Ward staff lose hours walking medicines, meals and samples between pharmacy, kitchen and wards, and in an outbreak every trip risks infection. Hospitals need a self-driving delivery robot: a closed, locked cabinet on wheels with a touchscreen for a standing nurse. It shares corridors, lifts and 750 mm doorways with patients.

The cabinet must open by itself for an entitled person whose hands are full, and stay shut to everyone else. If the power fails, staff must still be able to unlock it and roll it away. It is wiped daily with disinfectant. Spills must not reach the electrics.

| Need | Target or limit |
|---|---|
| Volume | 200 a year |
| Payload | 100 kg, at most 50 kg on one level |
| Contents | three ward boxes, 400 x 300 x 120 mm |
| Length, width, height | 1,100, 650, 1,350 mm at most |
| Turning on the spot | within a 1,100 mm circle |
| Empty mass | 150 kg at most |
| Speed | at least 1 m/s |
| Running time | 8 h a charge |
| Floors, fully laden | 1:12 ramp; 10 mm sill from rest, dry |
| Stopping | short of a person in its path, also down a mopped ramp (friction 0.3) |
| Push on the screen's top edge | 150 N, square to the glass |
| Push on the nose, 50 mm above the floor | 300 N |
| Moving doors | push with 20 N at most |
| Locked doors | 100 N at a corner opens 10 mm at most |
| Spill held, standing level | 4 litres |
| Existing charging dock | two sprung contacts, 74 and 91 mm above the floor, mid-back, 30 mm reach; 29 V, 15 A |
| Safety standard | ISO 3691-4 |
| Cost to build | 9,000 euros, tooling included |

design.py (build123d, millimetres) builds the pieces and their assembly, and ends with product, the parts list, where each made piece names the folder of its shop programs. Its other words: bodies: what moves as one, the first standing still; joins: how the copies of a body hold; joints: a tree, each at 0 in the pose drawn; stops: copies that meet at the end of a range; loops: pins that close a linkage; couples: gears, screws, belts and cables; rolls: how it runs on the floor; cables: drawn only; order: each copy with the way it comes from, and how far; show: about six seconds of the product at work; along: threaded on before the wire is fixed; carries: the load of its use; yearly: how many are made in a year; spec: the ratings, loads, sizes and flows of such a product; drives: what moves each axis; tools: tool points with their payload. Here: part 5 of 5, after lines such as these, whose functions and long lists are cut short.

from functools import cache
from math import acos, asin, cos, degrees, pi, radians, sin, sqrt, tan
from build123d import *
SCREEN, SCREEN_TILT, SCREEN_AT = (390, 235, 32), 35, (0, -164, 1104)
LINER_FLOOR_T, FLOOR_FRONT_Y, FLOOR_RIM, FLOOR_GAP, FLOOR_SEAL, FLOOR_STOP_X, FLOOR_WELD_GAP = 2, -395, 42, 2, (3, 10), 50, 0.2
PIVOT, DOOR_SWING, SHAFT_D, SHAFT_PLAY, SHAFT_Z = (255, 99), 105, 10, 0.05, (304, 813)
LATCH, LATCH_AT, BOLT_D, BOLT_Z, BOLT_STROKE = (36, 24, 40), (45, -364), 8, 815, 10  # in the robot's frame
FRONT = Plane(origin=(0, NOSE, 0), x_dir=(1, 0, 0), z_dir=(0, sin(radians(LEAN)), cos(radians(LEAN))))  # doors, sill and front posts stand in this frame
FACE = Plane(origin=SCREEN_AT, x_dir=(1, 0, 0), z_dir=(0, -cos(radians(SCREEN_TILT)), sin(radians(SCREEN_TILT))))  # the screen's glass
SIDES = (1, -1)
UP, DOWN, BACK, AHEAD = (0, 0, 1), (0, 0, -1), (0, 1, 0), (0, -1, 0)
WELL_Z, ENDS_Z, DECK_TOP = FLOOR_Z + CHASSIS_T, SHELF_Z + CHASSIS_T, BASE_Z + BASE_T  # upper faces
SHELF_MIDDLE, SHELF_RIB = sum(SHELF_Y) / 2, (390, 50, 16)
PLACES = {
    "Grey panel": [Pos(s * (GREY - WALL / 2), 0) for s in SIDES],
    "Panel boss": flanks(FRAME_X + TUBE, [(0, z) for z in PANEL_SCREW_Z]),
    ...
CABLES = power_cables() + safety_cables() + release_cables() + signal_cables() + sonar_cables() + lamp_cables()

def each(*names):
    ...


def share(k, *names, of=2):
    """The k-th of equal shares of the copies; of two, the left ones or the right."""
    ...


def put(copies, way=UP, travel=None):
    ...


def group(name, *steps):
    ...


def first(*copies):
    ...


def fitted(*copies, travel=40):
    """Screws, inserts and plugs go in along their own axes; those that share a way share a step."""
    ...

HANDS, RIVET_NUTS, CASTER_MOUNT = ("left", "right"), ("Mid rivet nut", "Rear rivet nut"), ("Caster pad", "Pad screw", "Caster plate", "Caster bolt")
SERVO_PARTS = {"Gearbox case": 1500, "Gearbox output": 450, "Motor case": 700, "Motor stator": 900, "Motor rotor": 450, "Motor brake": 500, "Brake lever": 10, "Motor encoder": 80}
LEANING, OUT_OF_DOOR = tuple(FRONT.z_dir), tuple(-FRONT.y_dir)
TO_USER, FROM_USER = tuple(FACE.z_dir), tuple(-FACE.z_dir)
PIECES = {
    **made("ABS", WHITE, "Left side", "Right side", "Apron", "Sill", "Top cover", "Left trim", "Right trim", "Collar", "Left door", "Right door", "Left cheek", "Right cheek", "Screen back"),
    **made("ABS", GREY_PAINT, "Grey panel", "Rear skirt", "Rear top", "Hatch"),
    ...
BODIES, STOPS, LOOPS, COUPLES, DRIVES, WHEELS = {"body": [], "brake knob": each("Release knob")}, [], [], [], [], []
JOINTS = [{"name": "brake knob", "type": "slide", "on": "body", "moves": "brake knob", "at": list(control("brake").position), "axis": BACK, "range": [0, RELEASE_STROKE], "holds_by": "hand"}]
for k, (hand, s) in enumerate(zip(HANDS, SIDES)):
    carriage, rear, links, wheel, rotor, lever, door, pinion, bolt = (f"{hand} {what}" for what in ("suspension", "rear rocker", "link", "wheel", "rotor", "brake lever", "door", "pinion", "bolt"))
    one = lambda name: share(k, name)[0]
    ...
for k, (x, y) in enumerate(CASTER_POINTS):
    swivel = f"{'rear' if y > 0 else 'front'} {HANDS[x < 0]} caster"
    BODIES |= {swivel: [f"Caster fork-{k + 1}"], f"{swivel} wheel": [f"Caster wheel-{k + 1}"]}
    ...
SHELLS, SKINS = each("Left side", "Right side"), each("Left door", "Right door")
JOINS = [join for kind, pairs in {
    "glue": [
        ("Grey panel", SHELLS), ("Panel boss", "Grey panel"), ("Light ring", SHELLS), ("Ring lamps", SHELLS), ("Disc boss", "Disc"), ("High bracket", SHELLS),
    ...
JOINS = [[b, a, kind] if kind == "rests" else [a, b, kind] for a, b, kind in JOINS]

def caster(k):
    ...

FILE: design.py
def drive_unit(k):
    out, back = (SIDES[k], 0, 0), (-SIDES[k], 0, 0)
    own = lambda *names: share(k, *names)
    eye = lambda n, name: share(4 * k + n, name, of=8)
    front, rear = 2 * k + 1, 2 * k
    pad = lambda n: [put(share(n, "Caster pad", of=4), DOWN), *fitted(*share(n, "Pad screw", of=4))]
    outer_link, inner_link = ([link] for link in own("Rocker link")[::SIDES[k]])
    return [
        group(f"{HANDS[k]} gear motor", first(*own(*SERVO_PARTS)), put(own("Key"), (0, SIDES[k], 0), 10)),
        group(f"{HANDS[k]} wheel", first(*own("Hub")), put(own("Tyre"), out)),
        group(f"{HANDS[k]} front arm", first(*own("Front rocker")), *fitted(*eye(0, "Pivot bush")), *pad(front), put(own("Pivot fork")[:1], DOWN), put(eye(0, "Pivot pin"), out)),
        group(f"{HANDS[k]} rear arm", first(*own("Rocker")), *fitted(*eye(2, "Pivot bush"), *eye(3, "Pivot bush")), *pad(rear), put(own("Pivot fork")[1:], DOWN),
              put(eye(2, "Pivot pin") + eye(3, "Pivot pin"), out)),
        group(f"{HANDS[k]} drive", first(*own("Carriage")), *fitted(*eye(1, "Pivot bush")),
              put(own("Outer ring", "Inner ring")[::2], out), put(own("Outer spacer", "Inner spacer"), out), put(own("Outer ring", "Inner ring")[1::2], out),
              put(own("Bearing cover"), out), *fitted(*own("Cover screw")), put(own("Axle"), out), put(own("Circlip"), back),
              put(f"@{HANDS[k]} gear motor", back), *fitted(*own("Gearbox screw")), put(f"@{HANDS[k]} front arm"), *fitted(*own("Rocker screw")),
              put(eye(1, "Pivot pin"), out), put(inner_link, back), put(f"@{HANDS[k]} rear arm", out), put(outer_link, out),
              put(own("Pivot clip")[::2], (1, 0, 0), 10), put(own("Pivot clip")[1::2], (-1, 0, 0), 10), put(f"@{HANDS[k]} wheel", out), *fitted(*own("Hub screw"))),
        put(f"@{HANDS[k]} drive", UP, 250), *fitted(*own("Fork screw")), caster(front), caster(rear), *fitted(*own("Caster bolt")),
    ]

def side_frame(k):
    out = (SIDES[k], 0, 0)
    own = lambda *names: share(k, *names)
    return [
        group(f"{HANDS[k]} frame", first(*own("Foot rail")), put(own("Front post", "Mid post", "Rear post")), put(own("Head rail")), put(own("Lower lug", "Upper lug"), out),
              *fitted(*own(*RIVET_NUTS, "Door bush")), put(own("Door motor", "Door motor shaft"), tuple(-FRONT.z_dir)), *fitted(*own("Door motor screw")), *fitted(*own("Door pinion")), *fitted(*own("Pinion screw")),
              put(own("Gear guard"), (-SIDES[k], 0, 0)), *fitted(*own("Guard screw"), travel=20)),
        put(f"@{HANDS[k]} frame", out, 80),
    ]


def door_leaf(k):
    own = lambda *names: share(k, *names)
    inward = tuple(Plane(PLACES["Door panel"][k]).y_dir)
    return [
        group(f"{HANDS[k]} door frame", first(*own("Door stile")), put(own("Door arm")[:1], tuple(-FRONT.z_dir)), put(own("Door arm")[1:], LEANING)),
        group(f"{HANDS[k]} leaf", first(SKINS[k]), put(f"@{HANDS[k]} door frame", tuple(FRONT.y_dir)), put(own("Door panel"), inward, 20), *fitted(*own("Door screw"), travel=15)),
        put(f"@{HANDS[k]} leaf", OUT_OF_DOOR, 250), put(own("Door gear"), OUT_OF_DOOR, 120), put(own("Door shaft"), LEANING, 600),
        *fitted(*own("Arm pin", "Gear pin")), put(own("Shaft clip"), (SIDES[k], 0, 0), 25),
        *fitted(*own("Door stop")),
        {"put": own("Door stop screw"), "path": [list(FRONT.z_dir * 20), [80 * SIDES[k], 0, 0]]},
    ]


def flank(k):
    out, back = (SIDES[k], 0, 0), (-SIDES[k], 0, 0)
    own = lambda *names: share(k, *names)
    return [
        group(f"{HANDS[k]} disc", first(*own("Disc")), put(own("Disc boss"), back), *fitted(*own("Disc insert"))),
        group(f"{HANDS[k]} flank", first(SHELLS[k]), put(own("Grey panel"), back), put(own("Panel boss", "Low bracket", "High bracket", "Panel bracket"), back), *fitted(*own("Side sonar")),
              put(own("Ring lamps"), out), put(own("Light ring"), out), put(f"@{HANDS[k]} disc", out), *fitted(*own("Disc screw"))),
        put(f"@{HANDS[k]} flank", out, 120), *fitted(*own("Panel screw", "Low bracket screw", "High bracket screw", "Panel bracket screw"), travel=28),
    ]


ORDER = [
    first("Chassis-1"), put("Chassis grommet"),
    put("Cliff sensor", DOWN), *fitted("Cliff screw"),
    *fitted("Front buffer", "Rear buffer"), *drive_unit(0), *drive_unit(1),
    put(each("Base post", "Well post")), *fitted("Post screw", "Well post screw"), put(each("Contactor", "Bus bar", "Dock diode", "Precharge")), *fitted("Switchgear screw", "Earth screw"),
    group("dock", first("Dock block-1"), put("Strip post", BACK), put("Dock strip", BACK), *fitted("Strip screw"), *fitted("Lug washer"), *fitted("Lug screw")), put("@dock", DOWN), *fitted("Dock screw"),
    put("Base plate", UP, 80), *fitted("Base plate screw"), put(each("Base grommet", "Fan")), *fitted("Fan screw"),
    # From here on the base is closed: battery, drivers, nose and scanner go in the way they come out for service
    put("Battery tray", UP, 220), put("Battery", UP, 220),
    group("strap", first("Battery strap-1"), put("Battery pad", DOWN)), put("@strap", UP, 220), put("Servo driver", UP, 220), *fitted("Strap screw", "Driver screw"),
    group("rib", first("Apron rib-1"), *fitted("Apron insert"), put("Front lamps", AHEAD)),
    group("sill rib", first("Sill rib-1"), *fitted("Sill insert")),
    group("nose", first("Apron-1"), put("Front lens", AHEAD, 250), put("@rib", BACK, 250), put("Front bumper", AHEAD, 200), put(share(0, "Bumper stay"), DOWN),
          *fitted(*share(0, "Bumper screw"), "Bumper wall screw-1"), put("Apron post", DOWN), *fitted("Slot screw"), put("Slot wall"), put("Slot roof"), put("Sill", AHEAD), put("@sill rib", BACK),
          *fitted("Front sonar")),
    put("@nose", AHEAD, 280), *fitted("Apron screw", "Apron post screw", "Sill screw", *share(0, "Stay screw")), put("Corner stay", DOWN, 80), *fitted("Corner stay screw", travel=100),
    group("scanner", first("Scanner bracket-1"), put("Laser scanner"), *fitted("Scanner screw")), put("@scanner", DOWN, 110), *fitted("Scanner foot screw"),
    group("liner", first("Liner back-1"), put("Liner side", UP, 620), put("Liner roof"), put("Shelf rail", AHEAD, 700), put(["Light bar-1"], (1, 0, 0)), put(["Light bar-2"], (-1, 0, 0))),
    put("@liner"), *side_frame(0), *side_frame(1), *[{"put": each("Liner screw")[k:k + 2], "path": [[s * -40, 0, 0], [0, way, 0]]} for k, s, way in ((0, 1, -600), (2, -1, -600), (4, 1, 200), (6, -1, 200))],
    *[{"put": share(k, "Foot screw"), "path": [[0, 0, 30], [80 * s, 0, 0]]} for k, s in enumerate(SIDES)], *fitted("Floor stop"), *fitted("Floor screw"),
    group("floor", first("Liner floor-1"), put("Box stop"), put("Floor seal")), {"put": ["@floor"], "path": [[0, 0, 35], [0, -750, 0]]},
    *[step for k in (1, 2) for step in (group(f"shelf {k}", first(f"Shelf-{k}"), put([f"Shelf rib-{k}"], DOWN)), {"put": [f"@shelf {k}"], "path": [[0, 0, 25], [0, -750, 0]]})],
    *door_leaf(0), *door_leaf(1),
    group("tray", first("Board tray-1"), put(each("Standoff", "Clinch nut"), AHEAD), put(each("Power board", "Body board", "Safety relay", "Speaker", "Main switch", "Fuse", "Charge fuse", "Hatch post"), BACK),
          *fitted("Board screw", "Tray box screw", "Hatch post screw")),
    put("@tray", BACK, 150), *fitted("Tray screw"),
    *flank(0), *flank(1),
    group("camera", first("Camera bracket-1"), put("Camera"), *fitted("Camera screw")),
    group("visor", first("Visor-1"), put("Camera pane", BACK), *fitted("Card reader", "Code scanner"), put("Visor foot", DOWN), *fitted("Visor insert")),
    group("top bay", first("Top plate-1"), put(each("Top grommet", "Pillar", "Computer", "Router")), *[put([f"Latch-{k}", f"Latch bolt-{k}"]) for k in (1, 2)], put("Bolt shroud", DOWN),
          *fitted("Pillar screw", "Top box screw", "Latch screw"),
          put("Door switch"), *fitted("Switch nut"), put("@camera", UP, 80), *fitted("Camera foot screw"), put("@visor", AHEAD, 300), *fitted("Visor screw")),
    put("@top bay", UP, 80), *fitted("Head screw"),
    group("lamp rib", first("Skirt rib-1"), *fitted("Skirt insert"), put("Rear lamps", BACK)),
    group("skirt", first("Rear skirt-1"), put("Rear lens", AHEAD), *fitted("Rear sonar", "Dock receiver"), put("Rear bumper", BACK, 100), put("@lamp rib", AHEAD, 150), put(["Back rib-1"], AHEAD, 100),
          put(share(1, "Bumper stay"), DOWN), *fitted(*share(1, "Bumper screw"), *each("Bumper wall screw")[1:])),
    put("@skirt", BACK, 170), *fitted("Skirt screw", *share(1, "Stay screw")),
    group("controls", first("Rear top-1"), *fitted("Stop button", "Push button", "Power button", "Service port", "Key release", travel=60), put(each("Release barrel", "Release knob"), BACK),
          *fitted("Large ring nut", "Small ring nut", travel=50), put(["Back rib-2"], AHEAD, 100)),
    put("@controls", BACK, 110), {"put": share(0, "Back rib screw"), "path": [[0, 0, 50], [0, 150, 0]]}, *fitted(*share(1, "Back rib screw"), travel=60),
    group("face", first("Bezel-1"), put(each("Display", "Microphones", "Bezel boss"), FROM_USER), *fitted("Bezel insert")),
    group("screen", first("Neck-1"), put("Left cheek", (1, 0, 0)), put("Right cheek", (-1, 0, 0)), put("Screen back", TO_USER), put("Screen plate", TO_USER),
          *fitted("Screen screw", "Neck bush-1"), put("@face", TO_USER), *fitted("Bezel screw", travel=20)),
    group("top", first("Top cover-1"), put("Rim strap", DOWN), put("Left trim", (1, 0, 0)), put("Right trim", (-1, 0, 0)), put("Collar", BACK, 160),
          put(["Seam strap-1"], (-1, 0, 0)), put(["Seam strap-2"], (1, 0, 0)), put("Rim edge", BACK), put("@screen"), put("Neck plate", DOWN),
          put("Screen carrier", DOWN), *fitted("Neck screw", "Neck bush-2"), put("Visor seal", DOWN, 20)),
    put("@top", UP, 220), *fitted("Top screw"), put("Mat"),
    put("Hatch", BACK, 110), *fitted("Hatch screw"),
]

product = {
    "name": "Hospital delivery robot",
    "yearly": 200,
    "pieces": PIECES,
    "bodies": BODIES,
    "joins": JOINS,
    "joints": JOINTS,
    "stops": STOPS,
    "loops": LOOPS,
    "couples": COUPLES,
    "drives": DRIVES,
    "rolls": {"along": AHEAD, "wheels": WHEELS},
    "tools": [{"on": "Liner floor-1", "at": [0, SHELF_MIDDLE, DECK_TOP + LINER_FLOOR_T], "payload_kg": 100}],
    "carries": [{"on": [level], "newtons": 490} for level in each("Liner floor", "Shelf")],
    # Supply rails
    #   25.6 V, 70 A: battery, with its own 80 A fuse and a touch-proof plug, through the main switch, a breaker behind the hatch, on 10 mm2. Minus goes to the
    #     bus bar, which is bonded to the chassis on 10 mm2.
    #   25.6 V, 2 x 15 A, 2 x 30 A peak: through the contactor, on a pair of 6 mm2 leads for each servo driver. Each feeds its motor and brake by one cable and
    #     reads its encoder by another. The precharge module lies across the contactor, and fills the drivers through 10 ohm for 0.5 s before that closes.
    #   25.6 V, 10 A: through the fuse beside the main switch to the power board, whose main transistor the latching power button turns on. Its fused outlets: computer 1 A,
    #     laser scanner 0.2 A, body board 3 A, and 1 A for the safety relay, the coils of contactor and precharge, the drivers' logic and the brakes.
    #   Charge, 29 V, 15 A: dock strips, ideal diode, 20 A fuse, main switch. The strips are never live from the battery, and a flat one takes charge with the robot
    #     off. The body board reads their voltage, and so knows that it is docked; the battery tells charge, current and temperature by CAN.
    #   12 V, 3 A: power board's converter, for display and router, whose plugs fit no 24 V socket.
    #   5 V and 3.3 V, 0.5 A: body board, for its controller, the door encoders and the sensor bus: ultrasonic heads, drop sensors and dock receiver.
    #   USB 5 V: computer, for camera, readers, microphones and speaker.
    #   Door rail, 25.6 V, 2.5 A: from the body board through an output of the safety relay and back, for the door bridges (1 A peak each) and the bolts.
    # The body board also switches lamps and fan. A door counts as locked when its proximity switch sees the leaf and its bolt is down.
    # The safety relay has four outputs: contactor, precharge, the drivers' safe torque off, and door rail.
    #   The stop button and the brake knob's contacts lie in series, on two channels, and open all four until the reset button is pressed: the brakes close, doors
    #     and bolts are dead, and the robot can't drive while its brakes are held off.
    #   It reads speed and direction of both wheels from the encoders' second outputs, and selects the scanner's field by them: 2.4 m ahead of the bumper up to 1 m/s, the top speed, 0.85 m up
    #     to 0.6 m/s, 0.45 m up to 0.3 m/s, and a band round the nose for turning on the spot. It reverses at 0.05 m/s at most.
    #   A field or a switching edge brings a braked stop and then safe torque off; the contactor stays closed. From standstill that input is muted for a creep
    #     at 0.05 m/s, away from it only: backward or turning for the field, backward for the front edge, forward for the rear bumper's edge and the rim's. Any other move trips again.
    # With no power at all, the knob on the back frees both brakes for as long as it is held out, and the key beside it draws both bolts, by Bowden cables.
    # CAN joins computer, body board, safety relay, drivers and battery; computer and battery lie at its ends and terminate it.
    "cables": CABLES,
    "order": ORDER,
    "show": [
        {"move": {"roll": 500}, "seconds": 1.5},
        {"light": True, "move": {f"{hand} bolt": BOLT_STROKE for hand in HANDS}, "seconds": 0.4},
        {"move": {f"{hand} door": DOOR_SWING for hand in HANDS}, "seconds": 2},
        {"move": {f"{hand} door": 0 for hand in HANDS}, "seconds": 2},
        {"move": {f"{hand} bolt": 0 for hand in HANDS}, "seconds": 0.3},
        {"move": {"roll": 900}, "seconds": 1.2},
    ],
    "spec": {
        "size": [580, 959, 1200], "grams": 120000,
        "volts": 24, "run_hours": 8,  # 115 W when it drives half the time
        "loads": [{"on": "Bezel-1", "newtons": 150, "way": FROM_USER, "at": list(FACE.from_local_coords((0, SCREEN[1] / 2 - 10, 0)))},
                  {"on": "Front bumper-1", "newtons": 300, "way": BACK}],
    },
}
